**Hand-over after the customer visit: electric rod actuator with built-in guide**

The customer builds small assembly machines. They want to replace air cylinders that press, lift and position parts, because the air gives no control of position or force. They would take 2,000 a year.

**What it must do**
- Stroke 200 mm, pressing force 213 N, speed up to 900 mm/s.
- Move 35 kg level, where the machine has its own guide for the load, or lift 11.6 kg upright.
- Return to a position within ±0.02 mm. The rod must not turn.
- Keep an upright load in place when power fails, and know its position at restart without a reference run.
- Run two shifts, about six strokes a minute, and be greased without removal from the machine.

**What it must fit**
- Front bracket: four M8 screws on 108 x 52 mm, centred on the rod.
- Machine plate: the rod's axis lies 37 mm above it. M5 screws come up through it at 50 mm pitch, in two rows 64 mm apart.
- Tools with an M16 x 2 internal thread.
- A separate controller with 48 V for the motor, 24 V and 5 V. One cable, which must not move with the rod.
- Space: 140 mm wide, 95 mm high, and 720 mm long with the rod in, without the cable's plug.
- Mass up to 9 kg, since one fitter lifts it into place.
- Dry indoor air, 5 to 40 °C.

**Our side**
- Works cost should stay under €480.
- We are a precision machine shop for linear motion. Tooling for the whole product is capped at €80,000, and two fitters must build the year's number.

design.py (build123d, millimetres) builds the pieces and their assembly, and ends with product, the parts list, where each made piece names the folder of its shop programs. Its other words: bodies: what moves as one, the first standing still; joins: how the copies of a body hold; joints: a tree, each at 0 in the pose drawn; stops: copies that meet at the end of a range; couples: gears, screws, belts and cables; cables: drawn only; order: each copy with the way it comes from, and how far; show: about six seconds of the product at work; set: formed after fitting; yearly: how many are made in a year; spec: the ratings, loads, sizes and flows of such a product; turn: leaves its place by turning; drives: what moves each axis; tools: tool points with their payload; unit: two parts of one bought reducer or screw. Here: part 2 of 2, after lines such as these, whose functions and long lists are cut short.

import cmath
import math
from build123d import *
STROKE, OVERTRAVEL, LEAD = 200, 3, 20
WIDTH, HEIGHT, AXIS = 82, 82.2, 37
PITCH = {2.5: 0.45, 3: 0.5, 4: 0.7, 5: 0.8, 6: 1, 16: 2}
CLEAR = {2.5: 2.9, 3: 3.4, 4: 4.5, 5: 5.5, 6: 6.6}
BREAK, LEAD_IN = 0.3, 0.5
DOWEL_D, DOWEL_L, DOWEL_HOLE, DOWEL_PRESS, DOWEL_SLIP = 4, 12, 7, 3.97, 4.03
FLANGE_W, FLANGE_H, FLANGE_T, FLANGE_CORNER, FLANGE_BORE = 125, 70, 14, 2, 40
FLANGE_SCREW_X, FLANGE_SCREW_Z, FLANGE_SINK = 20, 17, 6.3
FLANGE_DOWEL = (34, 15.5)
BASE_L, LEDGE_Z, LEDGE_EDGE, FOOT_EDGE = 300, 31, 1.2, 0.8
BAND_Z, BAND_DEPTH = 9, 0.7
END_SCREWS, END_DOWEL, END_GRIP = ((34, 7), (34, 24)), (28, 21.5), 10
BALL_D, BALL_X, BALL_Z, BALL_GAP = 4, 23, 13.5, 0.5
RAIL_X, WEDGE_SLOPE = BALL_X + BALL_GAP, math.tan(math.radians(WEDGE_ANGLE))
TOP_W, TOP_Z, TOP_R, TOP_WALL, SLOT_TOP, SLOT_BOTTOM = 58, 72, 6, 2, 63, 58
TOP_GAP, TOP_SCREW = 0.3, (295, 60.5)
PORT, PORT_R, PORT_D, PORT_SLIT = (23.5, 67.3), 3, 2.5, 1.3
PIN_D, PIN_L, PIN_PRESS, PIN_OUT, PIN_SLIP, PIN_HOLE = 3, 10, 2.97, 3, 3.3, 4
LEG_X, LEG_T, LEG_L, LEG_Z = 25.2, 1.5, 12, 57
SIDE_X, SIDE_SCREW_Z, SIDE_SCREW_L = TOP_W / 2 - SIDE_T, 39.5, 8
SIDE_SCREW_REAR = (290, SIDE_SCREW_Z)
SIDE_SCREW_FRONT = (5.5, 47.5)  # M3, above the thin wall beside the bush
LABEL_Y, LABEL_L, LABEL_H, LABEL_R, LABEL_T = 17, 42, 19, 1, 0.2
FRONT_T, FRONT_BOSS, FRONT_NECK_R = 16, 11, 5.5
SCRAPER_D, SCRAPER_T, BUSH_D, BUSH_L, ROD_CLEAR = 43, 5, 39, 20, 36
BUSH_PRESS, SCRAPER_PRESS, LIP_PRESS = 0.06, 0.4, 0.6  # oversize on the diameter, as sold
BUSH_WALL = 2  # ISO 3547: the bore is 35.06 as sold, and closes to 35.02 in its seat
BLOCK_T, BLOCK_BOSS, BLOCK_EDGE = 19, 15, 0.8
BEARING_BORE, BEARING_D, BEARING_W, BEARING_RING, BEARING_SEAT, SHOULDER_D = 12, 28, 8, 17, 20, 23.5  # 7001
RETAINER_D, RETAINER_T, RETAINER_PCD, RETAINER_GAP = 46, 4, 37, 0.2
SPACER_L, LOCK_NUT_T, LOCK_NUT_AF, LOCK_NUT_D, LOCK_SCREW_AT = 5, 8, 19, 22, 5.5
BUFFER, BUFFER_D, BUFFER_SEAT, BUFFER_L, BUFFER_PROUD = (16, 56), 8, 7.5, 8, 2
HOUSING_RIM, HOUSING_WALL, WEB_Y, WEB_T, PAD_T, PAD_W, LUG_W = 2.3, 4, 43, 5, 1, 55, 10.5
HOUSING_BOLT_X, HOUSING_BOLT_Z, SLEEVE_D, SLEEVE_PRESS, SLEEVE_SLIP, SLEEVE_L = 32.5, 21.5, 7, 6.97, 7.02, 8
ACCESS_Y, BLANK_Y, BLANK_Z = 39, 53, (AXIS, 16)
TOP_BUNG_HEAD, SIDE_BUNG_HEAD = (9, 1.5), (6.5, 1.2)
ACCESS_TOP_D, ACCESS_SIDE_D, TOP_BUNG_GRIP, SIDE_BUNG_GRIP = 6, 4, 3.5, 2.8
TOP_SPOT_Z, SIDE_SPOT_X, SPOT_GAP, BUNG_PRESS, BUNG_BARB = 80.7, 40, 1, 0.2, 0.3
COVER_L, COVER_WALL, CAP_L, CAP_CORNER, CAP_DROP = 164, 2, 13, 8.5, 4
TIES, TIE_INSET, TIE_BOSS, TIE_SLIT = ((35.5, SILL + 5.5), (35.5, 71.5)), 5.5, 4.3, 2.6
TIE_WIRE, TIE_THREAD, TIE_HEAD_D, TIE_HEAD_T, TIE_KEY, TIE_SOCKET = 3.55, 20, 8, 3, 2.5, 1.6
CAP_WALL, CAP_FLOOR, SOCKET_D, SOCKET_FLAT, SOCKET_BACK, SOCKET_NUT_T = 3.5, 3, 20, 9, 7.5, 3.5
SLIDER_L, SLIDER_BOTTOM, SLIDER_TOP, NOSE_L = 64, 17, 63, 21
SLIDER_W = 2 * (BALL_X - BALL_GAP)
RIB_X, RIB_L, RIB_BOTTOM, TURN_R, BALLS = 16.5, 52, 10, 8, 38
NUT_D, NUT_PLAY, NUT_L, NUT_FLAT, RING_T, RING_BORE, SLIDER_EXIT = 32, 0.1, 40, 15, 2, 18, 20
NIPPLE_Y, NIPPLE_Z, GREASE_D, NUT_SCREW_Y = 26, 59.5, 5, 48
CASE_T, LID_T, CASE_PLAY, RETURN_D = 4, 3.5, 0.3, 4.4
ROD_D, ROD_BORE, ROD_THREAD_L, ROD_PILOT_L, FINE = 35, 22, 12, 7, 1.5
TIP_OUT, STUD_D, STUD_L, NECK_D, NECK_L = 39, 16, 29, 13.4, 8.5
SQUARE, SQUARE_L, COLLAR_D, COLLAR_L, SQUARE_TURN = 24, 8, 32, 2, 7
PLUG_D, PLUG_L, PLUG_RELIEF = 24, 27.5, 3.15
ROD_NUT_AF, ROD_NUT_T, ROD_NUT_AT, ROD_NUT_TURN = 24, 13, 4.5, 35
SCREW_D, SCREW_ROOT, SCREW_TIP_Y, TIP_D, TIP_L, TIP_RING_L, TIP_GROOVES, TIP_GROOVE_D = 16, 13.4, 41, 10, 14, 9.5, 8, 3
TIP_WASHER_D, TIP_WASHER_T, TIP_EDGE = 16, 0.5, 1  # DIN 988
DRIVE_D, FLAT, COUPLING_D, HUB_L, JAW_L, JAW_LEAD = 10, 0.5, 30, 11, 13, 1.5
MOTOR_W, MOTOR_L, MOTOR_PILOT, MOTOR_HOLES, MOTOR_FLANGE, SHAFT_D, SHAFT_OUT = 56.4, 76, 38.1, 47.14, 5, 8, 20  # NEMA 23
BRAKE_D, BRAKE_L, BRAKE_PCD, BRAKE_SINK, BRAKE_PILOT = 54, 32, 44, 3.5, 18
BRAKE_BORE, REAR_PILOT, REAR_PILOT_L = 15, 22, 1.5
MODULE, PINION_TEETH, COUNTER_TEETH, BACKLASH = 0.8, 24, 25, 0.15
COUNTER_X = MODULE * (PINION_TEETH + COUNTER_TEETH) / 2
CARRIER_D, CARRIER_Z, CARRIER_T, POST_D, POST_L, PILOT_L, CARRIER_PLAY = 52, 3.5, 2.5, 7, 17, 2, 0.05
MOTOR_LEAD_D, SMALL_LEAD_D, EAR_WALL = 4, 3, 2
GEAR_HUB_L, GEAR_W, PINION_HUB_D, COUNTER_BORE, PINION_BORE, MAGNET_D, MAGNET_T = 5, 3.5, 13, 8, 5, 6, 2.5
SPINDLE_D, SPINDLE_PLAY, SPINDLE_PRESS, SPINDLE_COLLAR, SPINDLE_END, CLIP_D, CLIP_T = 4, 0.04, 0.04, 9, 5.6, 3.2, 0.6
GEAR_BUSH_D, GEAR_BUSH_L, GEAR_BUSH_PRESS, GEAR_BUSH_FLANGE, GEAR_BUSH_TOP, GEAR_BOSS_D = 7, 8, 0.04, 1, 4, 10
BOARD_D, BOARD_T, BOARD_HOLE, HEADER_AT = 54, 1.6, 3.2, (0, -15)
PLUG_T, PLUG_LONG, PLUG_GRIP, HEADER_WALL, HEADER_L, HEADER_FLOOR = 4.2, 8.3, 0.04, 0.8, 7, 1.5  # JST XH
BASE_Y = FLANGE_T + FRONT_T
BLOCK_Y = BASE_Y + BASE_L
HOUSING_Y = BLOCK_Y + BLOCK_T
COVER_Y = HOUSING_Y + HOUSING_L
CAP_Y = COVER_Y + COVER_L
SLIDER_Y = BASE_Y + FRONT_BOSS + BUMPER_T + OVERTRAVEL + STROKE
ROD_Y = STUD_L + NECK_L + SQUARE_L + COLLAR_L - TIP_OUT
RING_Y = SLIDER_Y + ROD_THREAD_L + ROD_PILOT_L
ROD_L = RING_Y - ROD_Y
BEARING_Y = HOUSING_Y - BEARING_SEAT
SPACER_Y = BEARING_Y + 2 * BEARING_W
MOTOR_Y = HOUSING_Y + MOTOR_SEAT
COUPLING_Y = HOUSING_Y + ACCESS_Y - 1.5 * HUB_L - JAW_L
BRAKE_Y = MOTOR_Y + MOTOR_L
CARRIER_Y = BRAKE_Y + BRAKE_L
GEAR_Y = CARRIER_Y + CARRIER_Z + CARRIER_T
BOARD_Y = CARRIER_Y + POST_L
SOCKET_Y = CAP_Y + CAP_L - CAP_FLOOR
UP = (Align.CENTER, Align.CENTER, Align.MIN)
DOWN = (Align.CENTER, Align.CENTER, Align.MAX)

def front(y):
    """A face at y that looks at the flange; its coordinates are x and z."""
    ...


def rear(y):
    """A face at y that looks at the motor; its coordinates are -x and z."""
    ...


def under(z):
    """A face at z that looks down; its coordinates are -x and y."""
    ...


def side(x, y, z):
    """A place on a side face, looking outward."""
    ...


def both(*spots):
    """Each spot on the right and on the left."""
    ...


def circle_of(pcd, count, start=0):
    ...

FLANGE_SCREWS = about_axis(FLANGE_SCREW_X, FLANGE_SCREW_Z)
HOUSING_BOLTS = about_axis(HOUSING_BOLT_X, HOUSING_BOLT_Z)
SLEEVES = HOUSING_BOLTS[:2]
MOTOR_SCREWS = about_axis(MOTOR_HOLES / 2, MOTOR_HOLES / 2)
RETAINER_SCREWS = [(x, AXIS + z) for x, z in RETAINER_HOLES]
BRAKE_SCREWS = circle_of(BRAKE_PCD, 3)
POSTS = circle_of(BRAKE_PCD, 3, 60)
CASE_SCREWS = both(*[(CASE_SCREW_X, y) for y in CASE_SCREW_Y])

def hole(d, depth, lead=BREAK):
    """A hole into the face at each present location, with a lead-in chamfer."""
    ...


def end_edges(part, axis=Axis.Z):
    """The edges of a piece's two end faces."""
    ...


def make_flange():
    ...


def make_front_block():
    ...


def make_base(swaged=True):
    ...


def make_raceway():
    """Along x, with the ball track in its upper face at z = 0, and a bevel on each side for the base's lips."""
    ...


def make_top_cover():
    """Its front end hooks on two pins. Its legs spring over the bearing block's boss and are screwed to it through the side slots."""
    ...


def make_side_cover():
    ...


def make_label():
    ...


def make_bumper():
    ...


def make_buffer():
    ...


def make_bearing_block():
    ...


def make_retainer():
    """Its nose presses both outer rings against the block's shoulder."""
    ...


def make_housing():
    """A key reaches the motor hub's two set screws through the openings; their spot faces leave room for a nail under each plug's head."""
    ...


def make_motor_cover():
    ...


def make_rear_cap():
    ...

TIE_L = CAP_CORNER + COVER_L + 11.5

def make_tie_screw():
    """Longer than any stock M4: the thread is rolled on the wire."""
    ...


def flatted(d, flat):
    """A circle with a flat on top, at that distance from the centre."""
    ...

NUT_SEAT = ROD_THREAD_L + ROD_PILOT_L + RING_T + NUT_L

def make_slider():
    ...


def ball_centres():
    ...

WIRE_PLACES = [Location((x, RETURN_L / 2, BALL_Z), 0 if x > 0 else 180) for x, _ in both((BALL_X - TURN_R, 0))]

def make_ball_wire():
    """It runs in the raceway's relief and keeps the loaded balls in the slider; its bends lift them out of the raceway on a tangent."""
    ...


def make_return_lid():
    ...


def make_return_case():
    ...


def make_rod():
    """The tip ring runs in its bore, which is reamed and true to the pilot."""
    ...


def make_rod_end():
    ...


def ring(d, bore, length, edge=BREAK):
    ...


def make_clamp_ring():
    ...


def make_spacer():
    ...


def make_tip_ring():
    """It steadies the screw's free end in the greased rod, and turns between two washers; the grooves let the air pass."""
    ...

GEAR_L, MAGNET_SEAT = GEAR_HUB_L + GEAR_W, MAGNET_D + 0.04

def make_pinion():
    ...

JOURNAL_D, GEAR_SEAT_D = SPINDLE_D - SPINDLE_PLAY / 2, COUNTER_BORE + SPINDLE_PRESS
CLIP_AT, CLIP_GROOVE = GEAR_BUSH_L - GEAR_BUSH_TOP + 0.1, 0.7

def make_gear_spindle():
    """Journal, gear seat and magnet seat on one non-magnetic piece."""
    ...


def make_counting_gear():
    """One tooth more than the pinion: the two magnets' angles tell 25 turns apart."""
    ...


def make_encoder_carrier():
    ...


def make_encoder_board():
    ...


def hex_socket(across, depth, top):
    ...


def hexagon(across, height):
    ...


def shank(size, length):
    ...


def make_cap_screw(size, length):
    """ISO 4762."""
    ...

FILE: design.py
def make_button_screw(size):
    """ISO 7380."""
    head, height, key = {3: (5.7, 1.65, 2), 5: (9.5, 2.75, 3)}[size]
    top, rim = (0.2 * head + 0.1, height), (head / 2, 0.15 * height)
    with BuildPart() as screw:
        with BuildSketch(Plane.XZ):
            with BuildLine():
                Polyline(top, (0, height), (0, 0), (head / 2, 0), rim)
                RadiusArc(rim, top, -size)
            make_face()
        revolve(axis=Axis.Z)
        add(shank(size, SIDE_SCREW_L))
        hex_socket(key, 0.65 * height, height)
    return screw.part


def make_countersunk_screw():
    """ISO 10642 M3 x 12."""
    with BuildPart() as screw:
        add(shank(3, 12))
        Cone(1.5, 3.36, 1.86, align=DOWN)
        hex_socket(2, 1.3, 0)
    return screw.part


def make_set_screw(size, length):
    """ISO 4026."""
    with BuildPart() as screw:
        add(shank(size, length))
        hex_socket(size / 2, 0.39 * length, 0)
    return screw.part


def hex_nut(size, across, height):
    corner = across / math.sqrt(3)
    edge = (corner - across / 2) * math.tan(math.radians(30))
    with BuildPart() as nut:
        with BuildSketch(Plane.XZ):
            Polygon((size / 2, 0), (across / 2 - 0.1, 0), (corner + 0.1, edge + 0.1), (corner + 0.1, height - edge - 0.1), (across / 2 - 0.1, height), (size / 2, height), align=None)
        revolve(axis=Axis.Z)
        add(hexagon(across, height), mode=Mode.INTERSECT)
    return nut.part


def make_lock_nut():
    """Square, with a set screw in one corner."""
    with BuildPart() as nut:
        with BuildSketch():
            Rectangle(LOCK_NUT_AF, LOCK_NUT_AF, rotation=45)
            Circle(LOCK_NUT_D / 2, mode=Mode.INTERSECT)
            Circle(BEARING_BORE / 2, mode=Mode.SUBTRACT)
        extrude(amount=LOCK_NUT_T)
        with Locations(Plane((0, LOCK_NUT_D / 2, LOCK_SCREW_AT), z_dir=(0, 1, 0))):
            hole(3, LOCK_NUT_D / 2, 0)
    return nut.part


def make_dowel(d, length):
    """ISO 2338."""
    with BuildPart() as pin:
        Cylinder(d / 2, length, align=UP)
        chamfer(end_edges(pin), d / 10)
    return pin.part


def make_e_clip(groove, d, thickness):
    """DIN 6799, open toward +x."""
    with BuildPart() as clip:
        with BuildSketch():
            Circle(d / 2)
            Circle(groove / 2, mode=Mode.SUBTRACT)
            Rectangle(d, 0.82 * groove, align=(Align.MIN, Align.CENTER), mode=Mode.SUBTRACT)
        extrude(amount=thickness)
    return clip.part


def make_ball():
    with BuildPart() as ball:
        Sphere(BALL_D / 2)
    return ball.part


def make_magnet():
    with BuildPart() as magnet:
        Cylinder(MAGNET_D / 2, MAGNET_T, align=UP)
        chamfer(end_edges(magnet), 0.15)
    return magnet.part


def make_scraper():
    """Drawn free: its lip is stretched over the rod and its back squeezed into the seat."""
    r, lip, outer = ROD_D / 2, (ROD_D - LIP_PRESS) / 2, (SCRAPER_D + SCRAPER_PRESS) / 2
    with BuildPart() as scraper:
        with BuildSketch(Plane.XZ):
            Polygon((lip, 0), (r + 0.6, 0), (r + 1.8, 1.5), (r + 2.6, 0), (outer, 0), (outer, SCRAPER_T), (r + 0.6, SCRAPER_T), (r + 0.6, 2), (lip, 0.5), align=None)
        revolve(axis=Axis.Z)
    return scraper.part


def make_nipple():
    with BuildPart() as nipple:
        add(shank(4, 4))
        add(hexagon(6, 2))
        Cylinder(2.2, 3.5, align=UP)
        with Locations((0, 0, 3.5)):
            hole(1.5, 7.5, 1)
    return nipple.part


def make_blanking_plug(d, wall, head_d, head_t):
    """Rubber, for a hole of d. The head stops it and is undercut for a nail; the bead behind the wall is ramped both ways, and the hollow stem lets it give."""
    stem, bead, head, tip = (d + BUNG_PRESS) / 2, d / 2 + BUNG_BARB, head_d / 2, -wall - 2
    with BuildPart() as plug:
        with BuildSketch(Plane.XZ):
            Polygon((0, head_t), (0, -LEAD_IN), (d / 2 - 1, -LEAD_IN), (d / 2 - 1, tip), (d / 2 - BREAK, tip), (bead, -wall - LEAD_IN), (stem, -wall), (stem, 0),
                    (head - LEAD_IN, 0), (head, LEAD_IN), (head, head_t - BREAK), (head - BREAK, head_t), align=None)
        revolve(axis=Axis.Z)
    return plug.part


def make_gear_bush():
    """z = 0 is the face of its flange."""
    with BuildPart() as bush:
        Cylinder((GEAR_BUSH_D + GEAR_BUSH_PRESS) / 2, GEAR_BUSH_L, align=DOWN)
        Cylinder(SPINDLE_COLLAR / 2, GEAR_BUSH_FLANGE, align=DOWN)
        Hole((JOURNAL_D + SPINDLE_PLAY) / 2)
        chamfer(end_edges(bush), BREAK)
    return bush.part


SCREW_SHOULDER = BEARING_Y - SCREW_TIP_Y
SCREW_THREAD = SCREW_SHOULDER + 2 * BEARING_W + SPACER_L - 1
SCREW_DRIVE = COUPLING_Y - SCREW_TIP_Y
TIP_RING_AT = TIP_L - TIP_WASHER_T - TIP_RING_L
TIP_CLIP, TIP_CLIP_GROOVE = TIP_RING_AT - TIP_WASHER_T - 1.4, 1.05


def two_flats(d, start, length):
    """Flats for two set screws at right angles: on top and toward the housing's side opening."""
    with Locations((0, d - FLAT, start), (FLAT - d, 0, start)):
        Box(d, d, length, align=UP, mode=Mode.SUBTRACT)


def ball_track(length):
    """The rolled length, right-handed with two starts: its end section twists once in each lead."""
    with BuildSketch() as section:
        Circle(SCREW_D / 2)
        Rectangle(SCREW_ROOT, 2 * SCREW_D, mode=Mode.INTERSECT)
    turns = math.ceil(length / LEAD)
    turn = Solid.extrude_linear_with_rotation(section.face(), (0, 0, 0), (0, 0, LEAD), 360)
    with BuildPart() as track:
        with Locations(*[(0, 0, k * LEAD) for k in range(turns)]):
            add(turn)
        split(bisect_by=Plane.XY.offset(length), keep=Keep.BOTTOM)
    return track.part


def make_ball_screw():
    """Rolled 16 x 20 with machined ends: tip journal, ball track, bearing journal, M12 x 1, drive end."""
    with BuildPart() as screw:
        Cylinder(TIP_D / 2, TIP_L, align=UP)
        with Locations((0, 0, TIP_L)):
            add(ball_track(SCREW_SHOULDER - TIP_L))
        for d, start, end in ((BEARING_BORE, SCREW_SHOULDER, SCREW_DRIVE), (DRIVE_D, SCREW_DRIVE, SCREW_DRIVE + HUB_L)):
            with Locations((0, 0, start)):
                Cylinder(d / 2, end - start, align=UP)
        chamfer(end_edges(screw), LEAD_IN)
        with Locations((0, 0, TIP_CLIP)):
            add(ring(SCREW_D, 8, TIP_CLIP_GROOVE, 0), mode=Mode.SUBTRACT)
        two_flats(DRIVE_D, SCREW_DRIVE + 1, HUB_L)
    return screw.part


def make_ball_nut():
    start = NUT_SEAT - NUT_L
    with BuildPart() as nut:
        add(ring(NUT_D - NUT_PLAY, SCREW_D + 0.1, NUT_L, LEAD_IN))
        with Locations((0, 0, NIPPLE_Y - start - 2)):
            add(ring(NUT_D + 2, NUT_D - 3, 4, 0), mode=Mode.SUBTRACT)
        with Locations(Plane((0, NUT_D / 2, NIPPLE_Y - start), z_dir=(0, 1, 0))):
            hole(2, NUT_D / 2, 0)
        with Locations((0, NUT_FLAT + 2, NUT_SCREW_Y - start)):
            Box(NUT_D, 4, 10, mode=Mode.SUBTRACT)
    return nut.part


def jaws(angles, span, inner):
    with BuildSketch() as outline:
        with Locations(*[Location((0, 0), a) for a in angles]):
            Polygon((0, 0), (COUPLING_D, -COUPLING_D * math.tan(math.radians(span / 2))), (COUPLING_D, COUPLING_D * math.tan(math.radians(span / 2))), align=None)
        Circle(COUPLING_D / 2, mode=Mode.INTERSECT)
        Circle(inner / 2, mode=Mode.SUBTRACT)
    return outline.sketch


def make_coupling_hub(bore, way):
    """way: 1 if its two jaws point to the motor, -1 if away. Their bevelled tips find the spider's gaps."""
    with BuildPart() as hub:
        add(ring(COUPLING_D, bore, HUB_L, 0))
        extrude(Plane.XY.offset(HUB_L * (way > 0)) * jaws((0, 180) if way > 0 else (90, 270), 50, 16), way * (JAW_L - 1))
        chamfer(hub.faces().group_by(Axis.Z)[-(way > 0)].edges().filter_by(GeomType.LINE), JAW_LEAD)
        with Locations(under(0) if way > 0 else Plane.XY.offset(HUB_L)):
            hole(bore, HUB_L, LEAD_IN)
        with Locations(*[Plane((x * COUPLING_D / 2, y * COUPLING_D / 2, HUB_L / 2), z_dir=(x, y, 0)) for x, y in ((0, 1), (-1, 0))]):
            hole(4, COUPLING_D / 2, 0)
    return hub.part


def make_coupling_spider():
    with BuildPart() as spider:
        add(ring(16, DRIVE_D + 0.5, JAW_L, 0))
        extrude(jaws((45, 135, 225, 315), 40, 15), JAW_L)
    return spider.part


def plug_outline(ways, grow=0.0, key=True):
    """JST XH, 2.5 mm pitch."""
    with BuildSketch() as outline:
        Rectangle(2.5 * ways + 0.8 + 2 * grow, PLUG_T + 2 * grow)
        if key:
            with Locations((1.25 * (ways - 1), PLUG_T / 2)):
                Rectangle(1, 0.8)
    return outline.sketch


def make_header(ways):
    with BuildPart() as header:
        extrude(plug_outline(ways, HEADER_WALL, key=False), HEADER_L)
        extrude(Plane.XY.offset(HEADER_FLOOR) * plug_outline(ways), HEADER_L, mode=Mode.SUBTRACT)
    return header.part


def make_plug(ways):
    with BuildPart() as plug:
        extrude(plug_outline(ways, PLUG_GRIP), PLUG_LONG)
    return plug.part


MOTOR_HEADER = Location((0, MOTOR_W / 2 + PLUG_T / 2 + HEADER_WALL, MOTOR_L - 14))
BRAKE_HEADER = Location((-BRAKE_D / 2 - PLUG_T / 2 - HEADER_WALL + 0.3, 0, BRAKE_L - 12), 90)
BOARD_HEADER = Location((*HEADER_AT, BOARD_T))
SOCKET_HEADER = under(-SOCKET_BACK).location


def make_motor():
    """NEMA 23 case: front flange, stator stack and rear bell, with the corners relieved for its screws and a pilot for the brake."""
    corners = [(x, z - AXIS) for x, z in MOTOR_SCREWS]
    with BuildPart() as motor:
        with BuildSketch():
            RectangleRounded(MOTOR_W, MOTOR_W, 4)
            with Locations(*corners):
                Circle(2.3, mode=Mode.SUBTRACT)
        extrude(amount=MOTOR_FLANGE)
        with BuildSketch(Plane.XY.offset(MOTOR_FLANGE)):
            Rectangle(MOTOR_W, MOTOR_W)
            with Locations(*[(x + math.copysign(5, x), y + math.copysign(5, y)) for x, y in corners]):
                RectangleRounded(19, 19, 4.5, mode=Mode.SUBTRACT)
        extrude(amount=MOTOR_L - MOTOR_FLANGE)
        Cylinder(MOTOR_PILOT / 2 - 0.02, 1.6, align=DOWN)
        with Locations((0, 0, MOTOR_L)):
            Cylinder(REAR_PILOT / 2 - 0.01, REAR_PILOT_L, align=UP)
        Hole(SHAFT_D / 2 + 0.03)
        with Locations((0, 0, MOTOR_L / 2)):
            Cylinder(17.2, MOTOR_L - 31.8, mode=Mode.SUBTRACT)
        with Locations(*[(x, y, MOTOR_L) for x, y in BRAKE_SCREWS]):
            hole(3, 9, 0)
        with Locations(MOTOR_HEADER):
            add(make_header(6))
    return motor.part


def make_motor_rotor():
    step = GEAR_Y - MOTOR_Y
    with BuildPart() as rotor:
        with Locations((0, 0, -SHAFT_OUT)):
            Cylinder(SHAFT_D / 2, SHAFT_OUT + step, align=UP)
        with Locations((0, 0, MOTOR_L / 2)):
            Cylinder(17, MOTOR_L - 32)
        with Locations((0, 0, step)):
            Cylinder(PINION_BORE / 2 - 0.01, GEAR_L - MAGNET_T - 0.5, align=UP)
        chamfer(end_edges(rotor), BREAK)
        two_flats(SHAFT_D, -SHAFT_OUT, SHAFT_OUT - 4)
        for d, start in ((SHAFT_D, MOTOR_L + 1), (PINION_BORE, step)):
            with Locations((0, d - FLAT, start)):
                Box(d, d, BRAKE_L + GEAR_L, align=UP, mode=Mode.SUBTRACT)
    return rotor.part


def make_brake():
    """Springs press the armature on the disc; 24 V in the coil lifts it."""
    with BuildPart() as brake:
        add(ring(BRAKE_D, BRAKE_BORE, BRAKE_L, LEAD_IN))
        with Locations(under(0)):
            hole(REAR_PILOT, REAR_PILOT_L + 0.5)
        with Locations((0, 0, 3.9)):
            Cylinder(18.3, 4.2, align=UP, mode=Mode.SUBTRACT)
        with Locations((0, 0, BRAKE_L)):
            hole(BRAKE_PILOT, PILOT_L + 0.5)
            with Locations(*BRAKE_SCREWS):
                hole(6, BRAKE_SINK, 0)
                hole(CLEAR[3], BRAKE_L, 0)
            with Locations(*POSTS):
                hole(3, 9, 0)
        with Locations(BRAKE_HEADER):
            add(make_header(2))
    return brake.part


def make_brake_disc():
    with BuildPart() as disc:
        with Locations((0, 0, 4)):
            Cylinder(18, 4, align=UP)
        with Locations((0, 0, 2)):
            Cylinder(7, 12, align=UP)
        extrude(flatted(SHAFT_D + 0.02, SHAFT_D / 2 - FLAT + 0.01), BRAKE_L, mode=Mode.SUBTRACT)
    return disc.part


def make_socket():
    """Round 12-way socket, fitted from inside; its flat stops it turning and its key sets the plug. The harness plugs into the header on its back."""
    with BuildPart() as socket:
        Cylinder(13, 2.5, align=DOWN)
        Cylinder(9, SOCKET_BACK, align=DOWN)
        extrude(Plane.XY.offset(-SOCKET_BACK) * plug_outline(12, 3, key=False), BOARD_T)
        with Locations(SOCKET_HEADER):
            add(make_header(12))
        extrude(flatted(SOCKET_D, SOCKET_FLAT), 17)
        with Locations((0, 0, 17)):
            hole(15, 10, LEAD_IN)
        with Locations((0, 0, 7)):
            with Locations(*circle_of(10, 9, 10), *circle_of(3.6, 3, 90)):
                Cylinder(0.5, 7, align=UP)
            with Locations((0, 7.3)):
                Box(2, 1.6, 9, align=UP)
    return socket.part


# ---------------------------------------------------------------- assembly


def facing_rear(y, x=0, z=AXIS, turn=0):
    """The piece's z points to the motor, its y up."""
    return Pos(x, 0, z) * rear(y).location * Rot(0, 0, turn)


def facing_front(y, x=0, z=AXIS):
    return Pos(x, 0, z) * front(y).location


def on_side(x, y=0, z=0):
    """A flat piece stands on the plane x, with its own x along the base."""
    return Plane.YZ.offset(x).location * Pos(y, z)


def radial(y, radius):
    """Two set screws: from above, and from the side."""
    return [Pos(0, y, AXIS + radius), side(radius, y, AXIS)]


MOTOR_PLUG = facing_rear(MOTOR_Y) * MOTOR_HEADER * Pos(0, 0, HEADER_FLOOR)
BRAKE_PLUG = facing_rear(BRAKE_Y) * BRAKE_HEADER * Pos(0, 0, HEADER_FLOOR)
BOARD_PLUG = facing_rear(BOARD_Y) * BOARD_HEADER * Pos(0, 0, HEADER_FLOOR)
SOCKET_PLUG = facing_rear(SOCKET_Y) * SOCKET_HEADER * Pos(0, 0, HEADER_FLOOR)
COUNTER_AT = facing_rear(GEAR_Y, -COUNTER_X)

if __name__ == "__main__":
    raceway, side_cover, buffer, dowel, ball = make_raceway(), make_side_cover(), make_buffer(), make_dowel(DOWEL_D, DOWEL_L), make_ball()
    flange_screw, block_screw, cover_screw = make_cap_screw(6, 18), make_cap_screw(5, 20), make_cap_screw(2.5, 6)
    short_screw, housing_screw, tie_screw = make_cap_screw(4, 12), make_cap_screw(4, 60), make_tie_screw()
    brake_screw, board_screw, side_screw, case_screw = make_cap_screw(3, 35), make_cap_screw(3, 25), make_button_screw(5), make_countersunk_screw()
    hub_screw, small_set_screw, nipple, magnet = make_set_screw(4, 10), make_set_screw(3, 4), make_nipple(), make_magnet()
    inner_ring, outer_ring = ring(BEARING_RING, BEARING_BORE, BEARING_W, 0), ring(BEARING_D, BEARING_RING + 0.1, BEARING_W)
    sleeve, cover_pin = ring(SLEEVE_D, CLEAR[4], SLEEVE_L), make_dowel(PIN_D, PIN_L)
    front_side_screw, wire, tip_washer = make_button_screw(3), make_ball_wire(), ring(TIP_WASHER_D, TIP_D + 0.05, TIP_WASHER_T, 0)
    assembly = Compound(children=[
        Pos(0, BASE_Y) * make_base(),  # Base-1
        *[Location((x, BASE_Y + BASE_L / 2, z), (0, -math.copysign(90, x), 90)) * raceway for x, z in both((RAIL_X, BALL_Z))],  # Raceway
        Pos(0, FLANGE_T) * make_front_block(),  # Front block-1
        Pos(0, 0) * make_flange(),  # Flange-1
        Pos(0, BLOCK_Y) * make_bearing_block(),  # Bearing block-1
        Pos(0, BASE_Y + TOP_GAP) * make_top_cover(),  # Top cover-1
        *[on_side(x, BASE_Y) * side_cover for x in (SIDE_X, -TOP_W / 2)],  # Side cover
        on_side(WIDTH / 2 - BAND_DEPTH, BASE_Y + LABEL_Y + LABEL_L / 2, (BAND_Z + BAND_DEPTH + LEDGE_Z - LEDGE_EDGE) / 2) * make_label(),  # Label-1
        Pos(0, HOUSING_Y) * make_housing(),  # Housing-1
        Pos(0, COVER_Y) * make_motor_cover(),  # Motor cover-1
        Pos(0, CAP_Y) * make_rear_cap(),  # Rear cap-1
        facing_rear(FLANGE_T) * make_scraper(),  # Scraper-1
        facing_rear(BASE_Y + FRONT_BOSS - BUSH_L) * ring(BUSH_D + BUSH_PRESS, BUSH_D + BUSH_PRESS - 2 * BUSH_WALL, BUSH_L),  # Bush-1
        facing_rear(BASE_Y + FRONT_BOSS) * make_bumper(),  # Bumper-1
        *[facing_rear(BLOCK_Y - BLOCK_BOSS - BUFFER_PROUD, x, z) * buffer for x, z in both(BUFFER)],  # Buffer
        *[facing_rear(y - DOWEL_L / 2, x, z) * dowel for y, spot in ((BASE_Y, END_DOWEL), (BLOCK_Y, END_DOWEL), (FLANGE_T, FLANGE_DOWEL)) for x, z in both(spot)],  # Dowel
        *[facing_front(FLANGE_SINK, x, z) * flange_screw for x, z in FLANGE_SCREWS],  # Flange screw
        *[facing_front(BASE_Y - END_GRIP, x, z) * block_screw for x, z in both(*END_SCREWS)],  # Block screw
        *[facing_rear(BLOCK_Y + END_GRIP, x, z) * block_screw for x, z in both(*END_SCREWS)],  # Block screw
        *[facing_front(BASE_Y + PIN_OUT, x, z) * cover_pin for x, z in both(PORT)],  # Cover pin
        *[side(x, BASE_Y + TOP_SCREW[0], z) * cover_screw for x, z in both((LEG_X + LEG_T, TOP_SCREW[1]))],  # Cover screw
        *[side(x, BASE_Y + SIDE_SCREW_REAR[0], z) * side_screw for x, z in both((TOP_W / 2, SIDE_SCREW_REAR[1]))],  # Side screw
        *[side(x, BASE_Y + SIDE_SCREW_FRONT[0], z) * front_side_screw for x, z in both((TOP_W / 2, SIDE_SCREW_FRONT[1]))],  # Front side screw
        Pos(0, SLIDER_Y) * make_slider(),  # Slider-1
        Pos(0, SLIDER_Y) * make_return_lid(),  # Return lid-1
        Pos(0, SLIDER_Y) * make_return_case(),  # Return case-1
        *[Pos(*centre) * ball for centre in ball_centres()],  # Ball
        *[Pos(0, SLIDER_Y) * place * wire for place in WIRE_PLACES],  # Ball wire
        *[Location((x, SLIDER_Y + y, BALL_Z - CASE_T + 0.09), (180, 0, 0)) * case_screw for x, y in CASE_SCREWS],  # Case screw
        *[side(x, SLIDER_Y + NIPPLE_Y, z) * nipple for x, z in both((SLIDER_W / 2, NIPPLE_Z))],  # Grease nipple
        facing_rear(RING_Y + RING_T) * make_ball_nut(),  # Ball nut-1
        Pos(0, SLIDER_Y + NUT_SCREW_Y, AXIS + NUT_FLAT + 10) * make_set_screw(6, 10),  # Nut screw-1
        facing_rear(RING_Y) * make_clamp_ring(),  # Clamp ring-1
        facing_rear(ROD_Y) * make_rod(),  # Rod-1
        facing_rear(ROD_Y, turn=SQUARE_TURN) * make_rod_end(),  # Rod end-1
        facing_rear(ROD_NUT_AT - TIP_OUT, turn=ROD_NUT_TURN) * hex_nut(STUD_D, ROD_NUT_AF, ROD_NUT_T),  # Rod nut-1
        facing_rear(SCREW_TIP_Y) * make_ball_screw(),  # Ball screw-1
        facing_rear(SCREW_TIP_Y + TIP_RING_AT) * make_tip_ring(),  # Tip ring-1
        *[facing_rear(SCREW_TIP_Y + at) * tip_washer for at in (TIP_L - TIP_WASHER_T, TIP_CLIP + TIP_CLIP_GROOVE)],  # Tip washer
        facing_rear(SCREW_TIP_Y + TIP_CLIP, turn=-90) * make_e_clip(8, 16, 1),  # Tip clip-1
        *[facing_rear(BEARING_Y + k * BEARING_W) * inner_ring for k in range(2)],  # Bearing inner ring
        *[facing_rear(BEARING_Y + k * BEARING_W) * outer_ring for k in range(2)],  # Bearing outer ring
        facing_rear(SPACER_Y) * make_spacer(),  # Spacer-1
        facing_rear(SPACER_Y + SPACER_L) * make_lock_nut(),  # Lock nut-1
        Pos(0, SPACER_Y + SPACER_L + LOCK_SCREW_AT, AXIS + LOCK_NUT_D / 2) * make_set_screw(3, 5),  # Lock screw-1
        facing_rear(HOUSING_Y + RETAINER_GAP) * make_retainer(),  # Retainer-1
        *[facing_rear(HOUSING_Y + RETAINER_GAP + RETAINER_T, x, z) * short_screw for x, z in RETAINER_SCREWS],  # Retainer screw
        facing_rear(COUPLING_Y) * make_coupling_hub(DRIVE_D, 1),  # Screw hub-1
        facing_rear(COUPLING_Y + HUB_L) * make_coupling_spider(),  # Coupling spider-1
        facing_rear(COUPLING_Y + HUB_L + JAW_L) * make_coupling_hub(SHAFT_D, -1),  # Motor hub-1
        *[place * hub_screw for y, d in ((COUPLING_Y + HUB_L / 2, DRIVE_D), (HOUSING_Y + ACCESS_Y, SHAFT_D)) for place in radial(y, d / 2 - FLAT + 10)],  # Hub screw
        *[facing_rear(HOUSING_Y - SLEEVE_L / 2, x, z) * sleeve for x, z in SLEEVES],  # Ring dowel
        *[facing_rear(HOUSING_Y + WEB_Y + WEB_T, x, z) * housing_screw for x, z in HOUSING_BOLTS],  # Housing screw
        Pos(0, HOUSING_Y + ACCESS_Y, TOP_SPOT_Z) * make_blanking_plug(ACCESS_TOP_D, TOP_BUNG_GRIP, *TOP_BUNG_HEAD),  # Top plug-1
        side(SIDE_SPOT_X, HOUSING_Y + ACCESS_Y, AXIS) * make_blanking_plug(ACCESS_SIDE_D, SIDE_BUNG_GRIP, *SIDE_BUNG_HEAD),  # Side plug-1
        *[side(WIDTH / 2 - 0.2, HOUSING_Y + BLANK_Y, z) * small_set_screw for z in BLANK_Z],  # Blanking screw
        facing_rear(MOTOR_Y) * make_motor(),  # Motor-1
        facing_rear(MOTOR_Y) * make_motor_rotor(),  # Motor rotor-1
        *[facing_rear(MOTOR_Y + MOTOR_FLANGE, x, z) * short_screw for x, z in MOTOR_SCREWS],  # Motor screw
        facing_rear(BRAKE_Y) * make_brake(),  # Brake-1
        facing_rear(BRAKE_Y) * make_brake_disc(),  # Brake disc-1
        *[facing_rear(CARRIER_Y - BRAKE_SINK) * Pos(*spot) * brake_screw for spot in BRAKE_SCREWS],  # Brake screw
        facing_rear(CARRIER_Y) * make_encoder_carrier(),  # Encoder carrier-1
        facing_rear(GEAR_Y) * make_pinion(),  # Pinion-1
        Pos(0, GEAR_Y + GEAR_HUB_L / 2, AXIS + PINION_BORE / 2 - FLAT + 4) * small_set_screw,  # Pinion screw-1
        COUNTER_AT * Pos(0, 0, GEAR_BUSH_TOP) * make_gear_bush(),  # Gear bush-1
        COUNTER_AT * make_gear_spindle(),  # Gear spindle-1
        COUNTER_AT * Pos(0, 0, GEAR_HUB_L) * make_counting_gear(),  # Counting gear-1
        COUNTER_AT * Location((0, 0, -CLIP_AT - CLIP_T), 180) * make_e_clip(CLIP_D, 7, CLIP_T),  # Gear clip-1
        *[place * Pos(0, 0, GEAR_L - MAGNET_T) * magnet for place in (facing_rear(GEAR_Y), COUNTER_AT)],  # Magnet
        facing_rear(BOARD_Y) * make_encoder_board(),  # Encoder board-1
        facing_rear(BOARD_Y) * BOARD_HEADER * make_header(4),  # Encoder header-1
        *[facing_rear(BOARD_Y + BOARD_T) * Pos(*spot) * board_screw for spot in POSTS],  # Board screw
        MOTOR_PLUG * make_plug(6),  # Motor plug-1
        BRAKE_PLUG * make_plug(2),  # Brake plug-1
        BOARD_PLUG * make_plug(4),  # Encoder plug-1
        SOCKET_PLUG * make_plug(12),  # Socket plug-1
        facing_rear(SOCKET_Y) * make_socket(),  # Socket-1
        facing_rear(CAP_Y + CAP_L) * hex_nut(SOCKET_D, 24, SOCKET_NUT_T),  # Socket nut-1
        *[facing_rear(CAP_Y + CAP_CORNER, x, z) * tie_screw for x, z in both(*TIES)],  # Tie screw
    ])


def copies(name, last, first=1):
    return [f"{name}-{k}" for k in range(first, last + 1)]


def made(material, finish, folder):
    return {"folder": folder, "material": material, "finish": finish}


def thread(male, d, pitch, start, end):
    return {"male": male, "d": d, "pitch": pitch, "from": list(start), "to": list(end)}


def put(names, way, travel):
    return {"put": [names] if isinstance(names, str) else names, "from": list(way), "travel": travel}


def balls(row, odd):
    """Every other ball of the right (1) or left (-1) loaded row, or of the returns (0)."""
    return [f"Ball-{k + 1}" for k, (x, _, _) in enumerate(ball_centres()) if k % 2 == odd and int(round(x, 3) / BALL_X) == row]


def lead(plug, d, finish, entry, sweep):
    """A tail of the harness. Behind the board it winds through sweep degrees to the socket's plug: this slack lets the cap be held clear to plug or unplug it."""
    start = (plug * Pos(0, 0, PLUG_LONG)).position
    first, last, turn = complex(start.X, start.Z - AXIS), complex(*entry), math.radians(sweep)
    centre = (last - first * cmath.rect(1, turn)) / (1 - cmath.rect(1, turn))
    y0, y1, radius, run = max(start.Y, BOARD_Y + BOARD_T), (SOCKET_PLUG * Pos(0, 0, PLUG_LONG)).position.Y, 4.2 * d, abs((first - centre) * turn)
    slope = math.atan2(run - 2 * radius, y1 - y0) + math.asin(2 * radius / math.hypot(run - 2 * radius, y1 - y0))
    bend, ease = radius * math.sin(slope), radius * (1 - math.cos(slope)) / run
    points = [([start.X, y, start.Z], BEHIND) for y in sorted({start.Y, y0})]
    for k in range(5):
        spoke = (first - centre) * cmath.rect(1, turn * (ease + (1 - 2 * ease) * k / 4))
        across, rise = 1j * spoke * turn * (1 - 2 * ease), y1 - y0 - 2 * bend
        points.append(([(centre + spoke).real, y0 + bend + rise * k / 4, AXIS + (centre + spoke).imag], Vector(across.real, rise, across.imag).normalized()))
    points.append(([last.real, y1, AXIS + last.imag], BEHIND))
    return {"d": d, "finish": finish, "through": [["frame", spot, list(way)] for spot, way in points]}


AHEAD, BEHIND, ABOVE, BELOW, RIGHT, LEFT = (0, -1, 0), (0, 1, 0), (0, 0, 1), (0, 0, -1), (1, 0, 0), (-1, 0, 0)
PRESSING = 213  # N
SILVER = "#d9dbdc anodised aluminium"
BALL_SCREW = "ball screw 16 x 20 C5 with plain nut and machined ends"
MOTOR = "hybrid stepper motor NEMA 23, 56 mm, 48 V 2.8 A, 1.5 N m, double shaft"
BRAKE = "spring-applied holding brake 24 V 8 W, 1.3 N m"
COUPLING = "backlash-free jaw coupling 30 x 35, bores 10 and 8, 7.5 N m"
BEARING = "sealed angular contact ball bearing 7001 2RZ, 12 x 28 x 8, greased for life, matched pair"
HUB_THREADS = [thread(False, 4, 0.7, (x * COUPLING_D / 2, y * COUPLING_D / 2, HUB_L / 2), (x * 4, y * 4, HUB_L / 2)) for x, y in ((0, 1), (-1, 0))]

product = {
    "name": "Electric rod actuator with built-in guide",
    "yearly": 2000,
    "pieces": {
        "Base": {**made("aluminium 6063-T6", SILVER, "base"), "set": True},
        "Raceway": made("bearing steel 100Cr6", "steel", "raceway"),
        "Front block": made("aluminium 6061-T6", SILVER, "front_block"),
        "Flange": made("mild steel S235", "nickel", "flange"),
        "Bearing block": made("aluminium 6061-T6", "#b4b5b9 anodised aluminium", "bearing_block"),
        "Top cover": made("aluminium 6063-T6", SILVER, "top_cover"),
        "Side cover": made("aluminium 5052-H32", SILVER, "side_cover"),
        "Label": made("PET", "#dcded9 plastic", "label"),
        "Housing": made("aluminium A380", "#ecebdf paint", "housing"),
        "Motor cover": made("aluminium 6063-T6", SILVER, "motor_cover"),
        "Rear cap": made("PBT-GF30", "#ecebdf plastic", "rear_cap"),

        "Tie screw": {**made("bolt steel 23MnB4", "zinc steel", "tie_screw"),
                      "threads": [thread(True, 4, PITCH[4], (0, 0, TIE_THREAD - TIE_L), (0, 0, -TIE_L))]},
        "Bumper": made("rubber NBR", "black rubber", "bumper"),
        "Buffer": made("TPU", "#c9b98a plastic", "buffer"),
        "Slider": {**made("case-hardening steel 16MnCr5", "steel", "slider"), "threads": [thread(False, ROD_D, FINE, (0, 0, AXIS), (0, ROD_THREAD_L + 0.5, AXIS))]},
        "Return lid": made("acetal (POM)", "black plastic", "return_lid"),
        "Return case": made("acetal (POM)", "black plastic", "return_case"),
        "Ball wire": made("stainless spring steel 301", "stainless steel", "ball_wire"),
        "Clamp ring": made("steel DC01", "blackened steel", "clamp_ring"),
        "Rod": {**made("aluminium 6061-T6", "#4a4b4c anodised aluminium", "rod"),
                "threads": [thread(True, ROD_D, FINE, (0, 0, ROD_L - ROD_PILOT_L - ROD_THREAD_L), (0, 0, ROD_L - ROD_PILOT_L)),
                            thread(False, PLUG_D, FINE, (0, 0, 0), (0, 0, PLUG_L + 2.5))]},
        "Rod end": {**made("stainless steel 303", "stainless steel", "rod_end"),
                    "threads": [thread(True, STUD_D, PITCH[16], (0, 0, -TIP_OUT - ROD_Y), (0, 0, STUD_L - TIP_OUT - ROD_Y)),
                                thread(True, PLUG_D, FINE, (0, 0, PLUG_RELIEF), (0, 0, PLUG_L))]},
        "Tip ring": made("acetal (POM)", "white plastic", "tip_ring"),
        "Spacer": made("free-cutting steel 11SMnPb30", "blackened steel", "spacer"),
        "Retainer": made("free-cutting steel 11SMnPb30", "blackened steel", "retainer"),
        "Encoder carrier": made("PBT-GF30", "black plastic", "encoder_carrier"),
        "Pinion": made("brass C360", "brass", "pinion"),
        "Gear spindle": made("stainless steel 303", "stainless steel", "gear_spindle"),
        "Counting gear": made("phenolic laminate", "brown plastic", "counting_gear"),
        "Encoder board": made("FR4", "green", "encoder_board"),
        "Ball screw": {"bought": BALL_SCREW, "material": "steel", "finish": "steel", "grams": 440,
                       "threads": [thread(True, BEARING_BORE, 1, (0, 0, SCREW_THREAD), (0, 0, SCREW_DRIVE))]},
        "Ball nut": {"bought": BALL_SCREW, "material": "steel", "finish": "steel", "grams": 180},
        "Motor": {"bought": MOTOR, "material": "steel", "finish": "black paint", "grams": 760,
                  "threads": [thread(False, 3, 0.5, (x, y, MOTOR_L), (x, y, MOTOR_L - 9)) for x, y in BRAKE_SCREWS]},
        "Motor rotor": {"bought": MOTOR, "material": "steel", "finish": "steel", "grams": 340},
        "Brake": {"bought": BRAKE, "material": "steel", "finish": "zinc steel", "grams": 380,
                  "threads": [thread(False, 3, 0.5, (x, y, BRAKE_L), (x, y, BRAKE_L - 9)) for x, y in POSTS]},
        "Brake disc": {"bought": BRAKE, "material": "steel", "finish": "blackened steel", "grams": 25},
        "Screw hub": {"bought": COUPLING, "material": "aluminium", "finish": "aluminium", "grams": 22, "threads": HUB_THREADS},
        "Coupling spider": {"bought": COUPLING, "material": "TPU", "finish": "red plastic", "grams": 5},
        "Motor hub": {"bought": COUPLING, "material": "aluminium", "finish": "aluminium", "grams": 23, "threads": HUB_THREADS},
        "Bearing inner ring": {"bought": BEARING, "material": "steel", "finish": "steel", "grams": 7},
        "Bearing outer ring": {"bought": BEARING, "material": "steel", "finish": "steel", "grams": 15},
        "Bush": {"bought": "oil-free plain bush 35 x 39 x 20, PTFE-lined", "material": "bronze", "finish": "bronze", "grams": 36},
        "Gear bush": {"bought": "oil-filled sintered bronze bush 4 x 7 x 8, flange 9 x 1", "material": "bronze", "finish": "bronze", "grams": 1.6},
        "Tip washer": {"bought": "shim washer DIN 988 10 x 16 x 0.5", "material": "steel", "finish": "steel", "grams": 0.5},
        "Scraper": {"bought": "rod scraper 35 x 43 x 5, NBR", "material": "rubber NBR", "finish": "black rubber", "grams": 3},
        "Ball": {"bought": f"BALL {BALL_D}"},  # grade G10, picked in steps of 0.002 for 0.002 to 0.004 of preload
        "Grease nipple": {"bought": "flush grease nipple M4", "material": "brass", "finish": "nickel", "grams": 1,
                          "threads": [thread(True, 4, 0.7, (0, 0, 0), (0, 0, -4))]},
        "Rod nut": {"bought": "hexagon nut DIN 934 M16", "material": "steel", "finish": "zinc steel", "grams": 33,
                    "threads": [thread(False, STUD_D, PITCH[16], (0, 0, 0), (0, 0, ROD_NUT_T))]},
        "Lock nut": {"bought": "bearing lock nut M12 x 1, 19 square x 8", "material": "steel", "finish": "blackened steel", "grams": 13,
                     "threads": [thread(False, BEARING_BORE, 1, (0, 0, 0), (0, 0, LOCK_NUT_T)),
                                 thread(False, 3, PITCH[3], (0, LOCK_NUT_D / 2, LOCK_SCREW_AT), (0, BEARING_BORE / 2, LOCK_SCREW_AT))]},
        "Lock screw": {"bought": "ISO4026 M3x5"},  # it has a brass tip, which spares the thread
        "Cover pin": {"bought": f"ISO2338 {PIN_D}x{PIN_L}"},
        "Dowel": {"bought": f"ISO2338 {DOWEL_D}x{DOWEL_L}"},
        "Ring dowel": {"bought": "hollow dowel 7 x 4.5 x 8", "material": "steel", "finish": "steel", "grams": 1.4},
        "Tip clip": {"bought": "DIN6799 8"},
        "Gear clip": {"bought": "DIN6799 3.2"},
        "Magnet": {"bought": "MAGNET 6x2.5"},  # magnetised across its diameter
        "Top plug": {"bought": "rubber blanking plug for a 6 mm hole, head 9", "material": "rubber", "finish": "black rubber", "grams": 0.3},
        "Side plug": {"bought": "rubber blanking plug for a 4 mm hole, head 6.5", "material": "rubber", "finish": "black rubber", "grams": 0.1},
        "Encoder header": {"bought": "JST XH header B4B-XH-A, 3 A", "material": "PA6", "finish": "white plastic", "grams": 0.5},
        "Motor plug": {"bought": "JST XH plug XHP-6, 3 A", "material": "PA6", "finish": "white plastic", "grams": 0.6},
        "Brake plug": {"bought": "JST XH plug XHP-2, 3 A", "material": "PA6", "finish": "white plastic", "grams": 0.2},
        "Encoder plug": {"bought": "JST XH plug XHP-4, 3 A", "material": "PA6", "finish": "white plastic", "grams": 0.4},
        "Socket plug": {"bought": "JST XH plug XHP-12, 3 A", "material": "PA6", "finish": "white plastic", "grams": 1.1},
        "Socket": {"bought": "round panel socket M20 x 1, 12-way, keyed, with a JST XH header on its back, 60 V 3 A", "material": "brass", "finish": "nickel", "grams": 30,
                   "threads": [thread(True, SOCKET_D, 1, (0, 0, 0), (0, 0, 17))]},
        "Socket nut": {"bought": "panel nut M20 x 1", "material": "brass", "finish": "nickel", "grams": 5,
                       "threads": [thread(False, SOCKET_D, 1, (0, 0, 0), (0, 0, SOCKET_NUT_T))]},
        "Flange screw": {"bought": "ISO4762 M6x18", "finish": "stainless steel"},
        "Block screw": {"bought": "ISO4762 M5x20"},
        "Cover screw": {"bought": "ISO4762 M2.5x6", "finish": "blackened steel"},
        "Side screw": {"bought": f"ISO7380 M5x{SIDE_SCREW_L}", "finish": "nickel"},
        "Front side screw": {"bought": f"ISO7380 M3x{SIDE_SCREW_L}", "finish": "nickel"},
        "Case screw": {"bought": "ISO10642 M3x12"},
        "Nut screw": {"bought": "ISO4026 M6x10"},
        "Retainer screw": {"bought": "ISO4762 M4x12"},
        "Hub screw": {"bought": "ISO4026 M4x10"},
        "Housing screw": {"bought": "ISO4762 M4x60"},
        "Blanking screw": {"bought": "ISO4026 M3x4", "finish": "blackened steel"},
        "Motor screw": {"bought": "ISO4762 M4x12"},
        "Brake screw": {"bought": "ISO4762 M3x35"},
        "Pinion screw": {"bought": "ISO4026 M3x4"},
        "Board screw": {"bought": "ISO4762 M3x25"},
    },
    # The balls circulate in the slider as it runs
    "bodies": {
        "frame": ["Base-1"],
        "rod": ["Slider-1", "Return lid-1", "Return case-1", *copies("Ball", 2 * BALLS), *copies("Ball wire", 2), *copies("Case screw", 4), *copies("Grease nipple", 2),
                "Ball nut-1", "Nut screw-1", "Clamp ring-1", "Rod-1", "Rod end-1", "Rod nut-1"],
        "screw": ["Ball screw-1", "Tip clip-1", *copies("Tip washer", 2), *copies("Bearing inner ring", 2), "Spacer-1", "Lock nut-1", "Lock screw-1",
                  "Screw hub-1", "Coupling spider-1", "Motor hub-1", *copies("Hub screw", 4), "Motor rotor-1", "Brake disc-1", "Pinion-1", "Pinion screw-1", "Magnet-1"],
        "tip ring": ["Tip ring-1"],
        "counter": ["Counting gear-1", "Gear spindle-1", "Gear clip-1", "Magnet-2"],
    },
    # Threadlocker secures the rod, the rod end and every screw; the plugs hold by their friction locks
    # The rod nut is free on its thread until the user tightens it against the load.
    "joins": [
        *[["Base-1", rail, "stake"] for rail in copies("Raceway", 2)],
        *[[pin, "Base-1", "press"] for pin in copies("Dowel", 4)],
        *[[pin, "Front block-1", "press"] for pin in copies("Dowel", 6, 5) + copies("Cover pin", 2)],
        *[[part, "Bearing block-1", "press"] for part in copies("Buffer", 2) + copies("Ring dowel", 2)],
        ["Bush-1", "Front block-1", "press"], ["Scraper-1", "Front block-1", "press"], ["Bumper-1", "Front block-1", "glue"], ["Label-1", "Base-1", "glue"],
        ["Top plug-1", "Housing-1", "press"], ["Side plug-1", "Housing-1", "press"],
        ["Magnet-1", "Pinion-1", "glue"], ["Magnet-2", "Gear spindle-1", "glue"],
        ["Gear spindle-1", "Counting gear-1", "press"], ["Gear bush-1", "Encoder carrier-1", "press"],
        ["Encoder header-1", "Encoder board-1", "solder"],
        ["Motor plug-1", "Motor-1", "press"], ["Brake plug-1", "Brake-1", "press"], ["Encoder plug-1", "Encoder header-1", "press"], ["Socket plug-1", "Socket-1", "press"],
    ],
    # The controller works between 0 and the stroke; the overtravel ends on the buffers.
    "joints": [
        {"name": "stroke", "type": "slide", "on": "frame", "moves": "rod", "at": [0, SLIDER_Y + SLIDER_L / 2, AXIS], "axis": AHEAD, "range": [-OVERTRAVEL, STROKE + OVERTRAVEL]},
        {"name": "screw", "type": "hinge", "on": "frame", "moves": "screw", "at": [0, BEARING_Y + BEARING_W, AXIS], "axis": BEHIND},
        {"name": "tip ring", "type": "hinge", "on": "screw", "moves": "tip ring", "at": [0, SCREW_TIP_Y + TIP_RING_AT + TIP_RING_L / 2, AXIS], "axis": BEHIND},
        {"name": "counter", "type": "hinge", "on": "frame", "moves": "counter", "at": [-COUNTER_X, GEAR_Y - CARRIER_T / 2, AXIS], "axis": BEHIND},
    ],
    "stops": [{"joint": "stroke", "at": STROKE + OVERTRAVEL, "between": ["Slider-1", "Bumper-1"]},
              {"joint": "stroke", "at": -OVERTRAVEL, "between": ["Slider-1", "Buffer-1"]}],
    "couples": [
        {"follows": "screw", "drive": "stroke", "ratio": 360 / LEAD, "between": ["Ball screw-1", "Ball nut-1"], "unit": True},
        {"follows": "counter", "drive": "screw", "ratio": -PINION_TEETH / COUNTER_TEETH, "between": ["Counting gear-1", "Pinion-1"]},
    ],
    # 1.5 N m on a 20 mm lead at 90% gives 420 N at low speed; 213 N is the rated pressing force. The brake's 1.3 N m holds 400 N.
    "drives": [{"joint": "stroke", "by": ["Motor-1", "Motor rotor-1"], "rated": PRESSING, "peak": 420, "speed": 900, "brake": True}],
    "tools": [{"on": "Rod end-1", "at": [0, -TIP_OUT, AXIS], "payload_kg": 35}],  # pushed level along an outside guide; upright, the rod lifts 11.6 kg
    # Rails, all from the separate controller through the 12-way socket and its plug (3 A a pin). They are safe low voltage, and fused there:
    #   motor    48 V (or 24 V) bridges, 2.8 A a phase: pins 1 to 4, 4 x 0.34 mm2 to the motor plug
    #   brake    24 V, 0.35 A from the controller's brake output: pins 5 and 6, 2 x 0.25 mm2 to the brake plug
    #   encoder  5 V, 0.1 A and RS-485 to the controller's encoder input: pins 7 to 10, screen on 11, 4 x 0.14 mm2 to the board's plug
    # The stop button is the controller's: it cuts the motor and brake rails, so the brake closes, and leaves the encoder on.
    "cables": [lead(MOTOR_PLUG, MOTOR_LEAD_D, "black rubber", (-10, 0), 235), lead(BRAKE_PLUG, SMALL_LEAD_D, "yellow plastic", (-2.5, 0), 245),
               lead(BOARD_PLUG, SMALL_LEAD_D, "grey plastic", (6, 0), 285)],
    # The base's lips are rolled over the raceways, and both tracks are then ground in place
    # Grease holds the balls until the wires lie round them. Tip ring, rod bore and scraper are greased as they go in.
    # Dowels locate both blocks. The ball nut settles on the screw's axis once the bearings are in, and only then does the rod clamp it, at 60 N m.
    # Its set screw is only snugged, to 1 N m, and leaves it where it has settled.
    # The socket's plug goes in with the cap held clear of the fitted motor cover, and comes out the same way for service.
    "order": [
        {"put": ["Base-1"]},
        put(copies("Raceway", 2), BEHIND, BASE_L + 10),
        put(copies("Dowel", 2), AHEAD, 15), put(copies("Dowel", 4, 3), BEHIND, 15),
        {"group": "carriage", "steps": [
            {"put": ["Slider-1"]},
            put("Return lid-1", BELOW, 20),
            *[put(balls(0, odd), BELOW, 15) for odd in (0, 1)],
            *[put(balls(way[0], odd), way, 10) for way in (RIGHT, LEFT) for odd in (0, 1)],
            put(copies("Ball wire", 2), BELOW, 15),
            put("Return case-1", BELOW, 20),
            put(copies("Case screw", 4), BELOW, 20),
            put("Grease nipple-1", RIGHT, 10), put("Grease nipple-2", LEFT, 10)]},
        put("@carriage", BEHIND, 100),
        put(["Ball screw-1", "Ball nut-1"], AHEAD, 360),
        {"group": "rear block", "steps": [{"put": ["Bearing block-1"]}, put(copies("Buffer", 2), AHEAD, 12), put(copies("Ring dowel", 2), BEHIND, 12)]},
        put("@rear block", BEHIND, 70),
        put(copies("Block screw", 8, 5), BEHIND, 35),
        put(["Bearing inner ring-1", "Bearing outer ring-1"], BEHIND, 50), put(["Bearing inner ring-2", "Bearing outer ring-2"], BEHIND, 45),
        put("Spacer-1", BEHIND, 30), put("Lock nut-1", BEHIND, 25), put("Lock screw-1", ABOVE, 15),
        put("Retainer-1", BEHIND, 30), put(copies("Retainer screw", 4), BEHIND, 20),
        put("Clamp ring-1", AHEAD, 240), put("Tip washer-1", AHEAD, 30), put("Tip ring-1", AHEAD, 30), put("Tip washer-2", AHEAD, 20), put("Tip clip-1", ABOVE, 20),
        {"group": "rod", "steps": [{"put": ["Rod-1"]}, put("Rod end-1", AHEAD, 25)]},
        put("@rod", AHEAD, 250), put("Nut screw-1", ABOVE, 20),
        {"group": "front block", "steps": [{"put": ["Front block-1"]}, put("Bush-1", BEHIND, 25), put("Scraper-1", AHEAD, 12),
                                           put("Bumper-1", BEHIND, 10), put(copies("Dowel", 6, 5), AHEAD, 15), put(copies("Cover pin", 2), BEHIND, 15)]},
        put("@front block", AHEAD, 90),
        put(copies("Block screw", 4), AHEAD, 30),
        put("Flange-1", AHEAD, 60), put(copies("Flange screw", 4), AHEAD, 30), put("Rod nut-1", AHEAD, 25), put("Label-1", RIGHT, 10),
        put("Screw hub-1", BEHIND, 20), put("Hub screw-1", ABOVE, 20), put("Hub screw-2", RIGHT, 20),
        put("Coupling spider-1", BEHIND, 20),
        put("Housing-1", BEHIND, 55), put(copies("Housing screw", 4), BEHIND, 80),
        {"group": "motor", "steps": [{"put": ["Motor-1", "Motor rotor-1"]}, put("Motor hub-1", AHEAD, 25), put("Hub screw-3", ABOVE, 20), put("Hub screw-4", RIGHT, 20)]},
        put("@motor", BEHIND, 55), put(copies("Motor screw", 4), BEHIND, 90),
        put("Top plug-1", ABOVE, 12), put(["Side plug-1", *copies("Blanking screw", 2)], RIGHT, 12),
        put(["Brake-1", "Brake disc-1"], BEHIND, 50), put(copies("Brake screw", 3), BEHIND, 45),
        put(["Motor plug-1", "Brake plug-1"], BEHIND, 12),
        {"group": "counter", "steps": [{"put": ["Gear spindle-1"]}, put("Counting gear-1", BEHIND, 10), put("Magnet-2", BEHIND, 10)]},
        {"group": "carrier", "steps": [{"put": ["Encoder carrier-1"]}, put("Gear bush-1", BEHIND, 15), put("@counter", BEHIND, 20), put("Gear clip-1", LEFT, 15)]},
        put("@carrier", BEHIND, 20),
        put("Pinion-1", BEHIND, 15), put("Pinion screw-1", ABOVE, 30), put("Magnet-1", BEHIND, 10),
        {"group": "board", "steps": [{"put": ["Encoder board-1"]}, put("Encoder header-1", BEHIND, 10)]},
        put("@board", BEHIND, 15), put(copies("Board screw", 3), BEHIND, 35),
        put("Encoder plug-1", BEHIND, 12),
        put("Motor cover-1", BEHIND, 175),
        {"group": "cap", "steps": [{"put": ["Rear cap-1"]}, put("Socket-1", AHEAD, 30), put("Socket nut-1", BEHIND, 20), put("Socket plug-1", AHEAD, 12)]},
        put("@cap", BEHIND, 20), put(copies("Tie screw", 4), BEHIND, 190),
        put(copies("Side cover", 2), ABOVE, 50),
        put(["Side screw-1", "Front side screw-1"], RIGHT, 20), put(["Side screw-2", "Front side screw-2"], LEFT, 20),
        {"put": ["Top cover-1"], "turn": {"at": [0, BASE_Y + PIN_OUT / 2, PORT[1]], "axis": [1, 0, 0], "angle": 3.2}, "path": [[0, PIN_OUT + 1, 0], [0, 0, 30]]},
        put("Cover screw-1", RIGHT, 15), put("Cover screw-2", LEFT, 15),
    ],
    "show": [{"move": {"stroke": 150}, "seconds": 1.2}, {"move": {"stroke": STROKE}, "seconds": 1.6, "steady": True}, {"move": {"stroke": 80}, "seconds": 1},
             {"move": {"stroke": 160}, "seconds": 0.9}, {"move": {"stroke": 0}, "seconds": 1.4}],
    "spec": {"size": [FLANGE_W, None, HEIGHT], "grams": 7800, "volts": 48, "mates": [["Rod end-1", "M16"]],
             "loads": [{"on": "Rod end-1", "newtons": PRESSING, "way": BEHIND, "at": [0, -TIP_OUT, AXIS]}]},
}
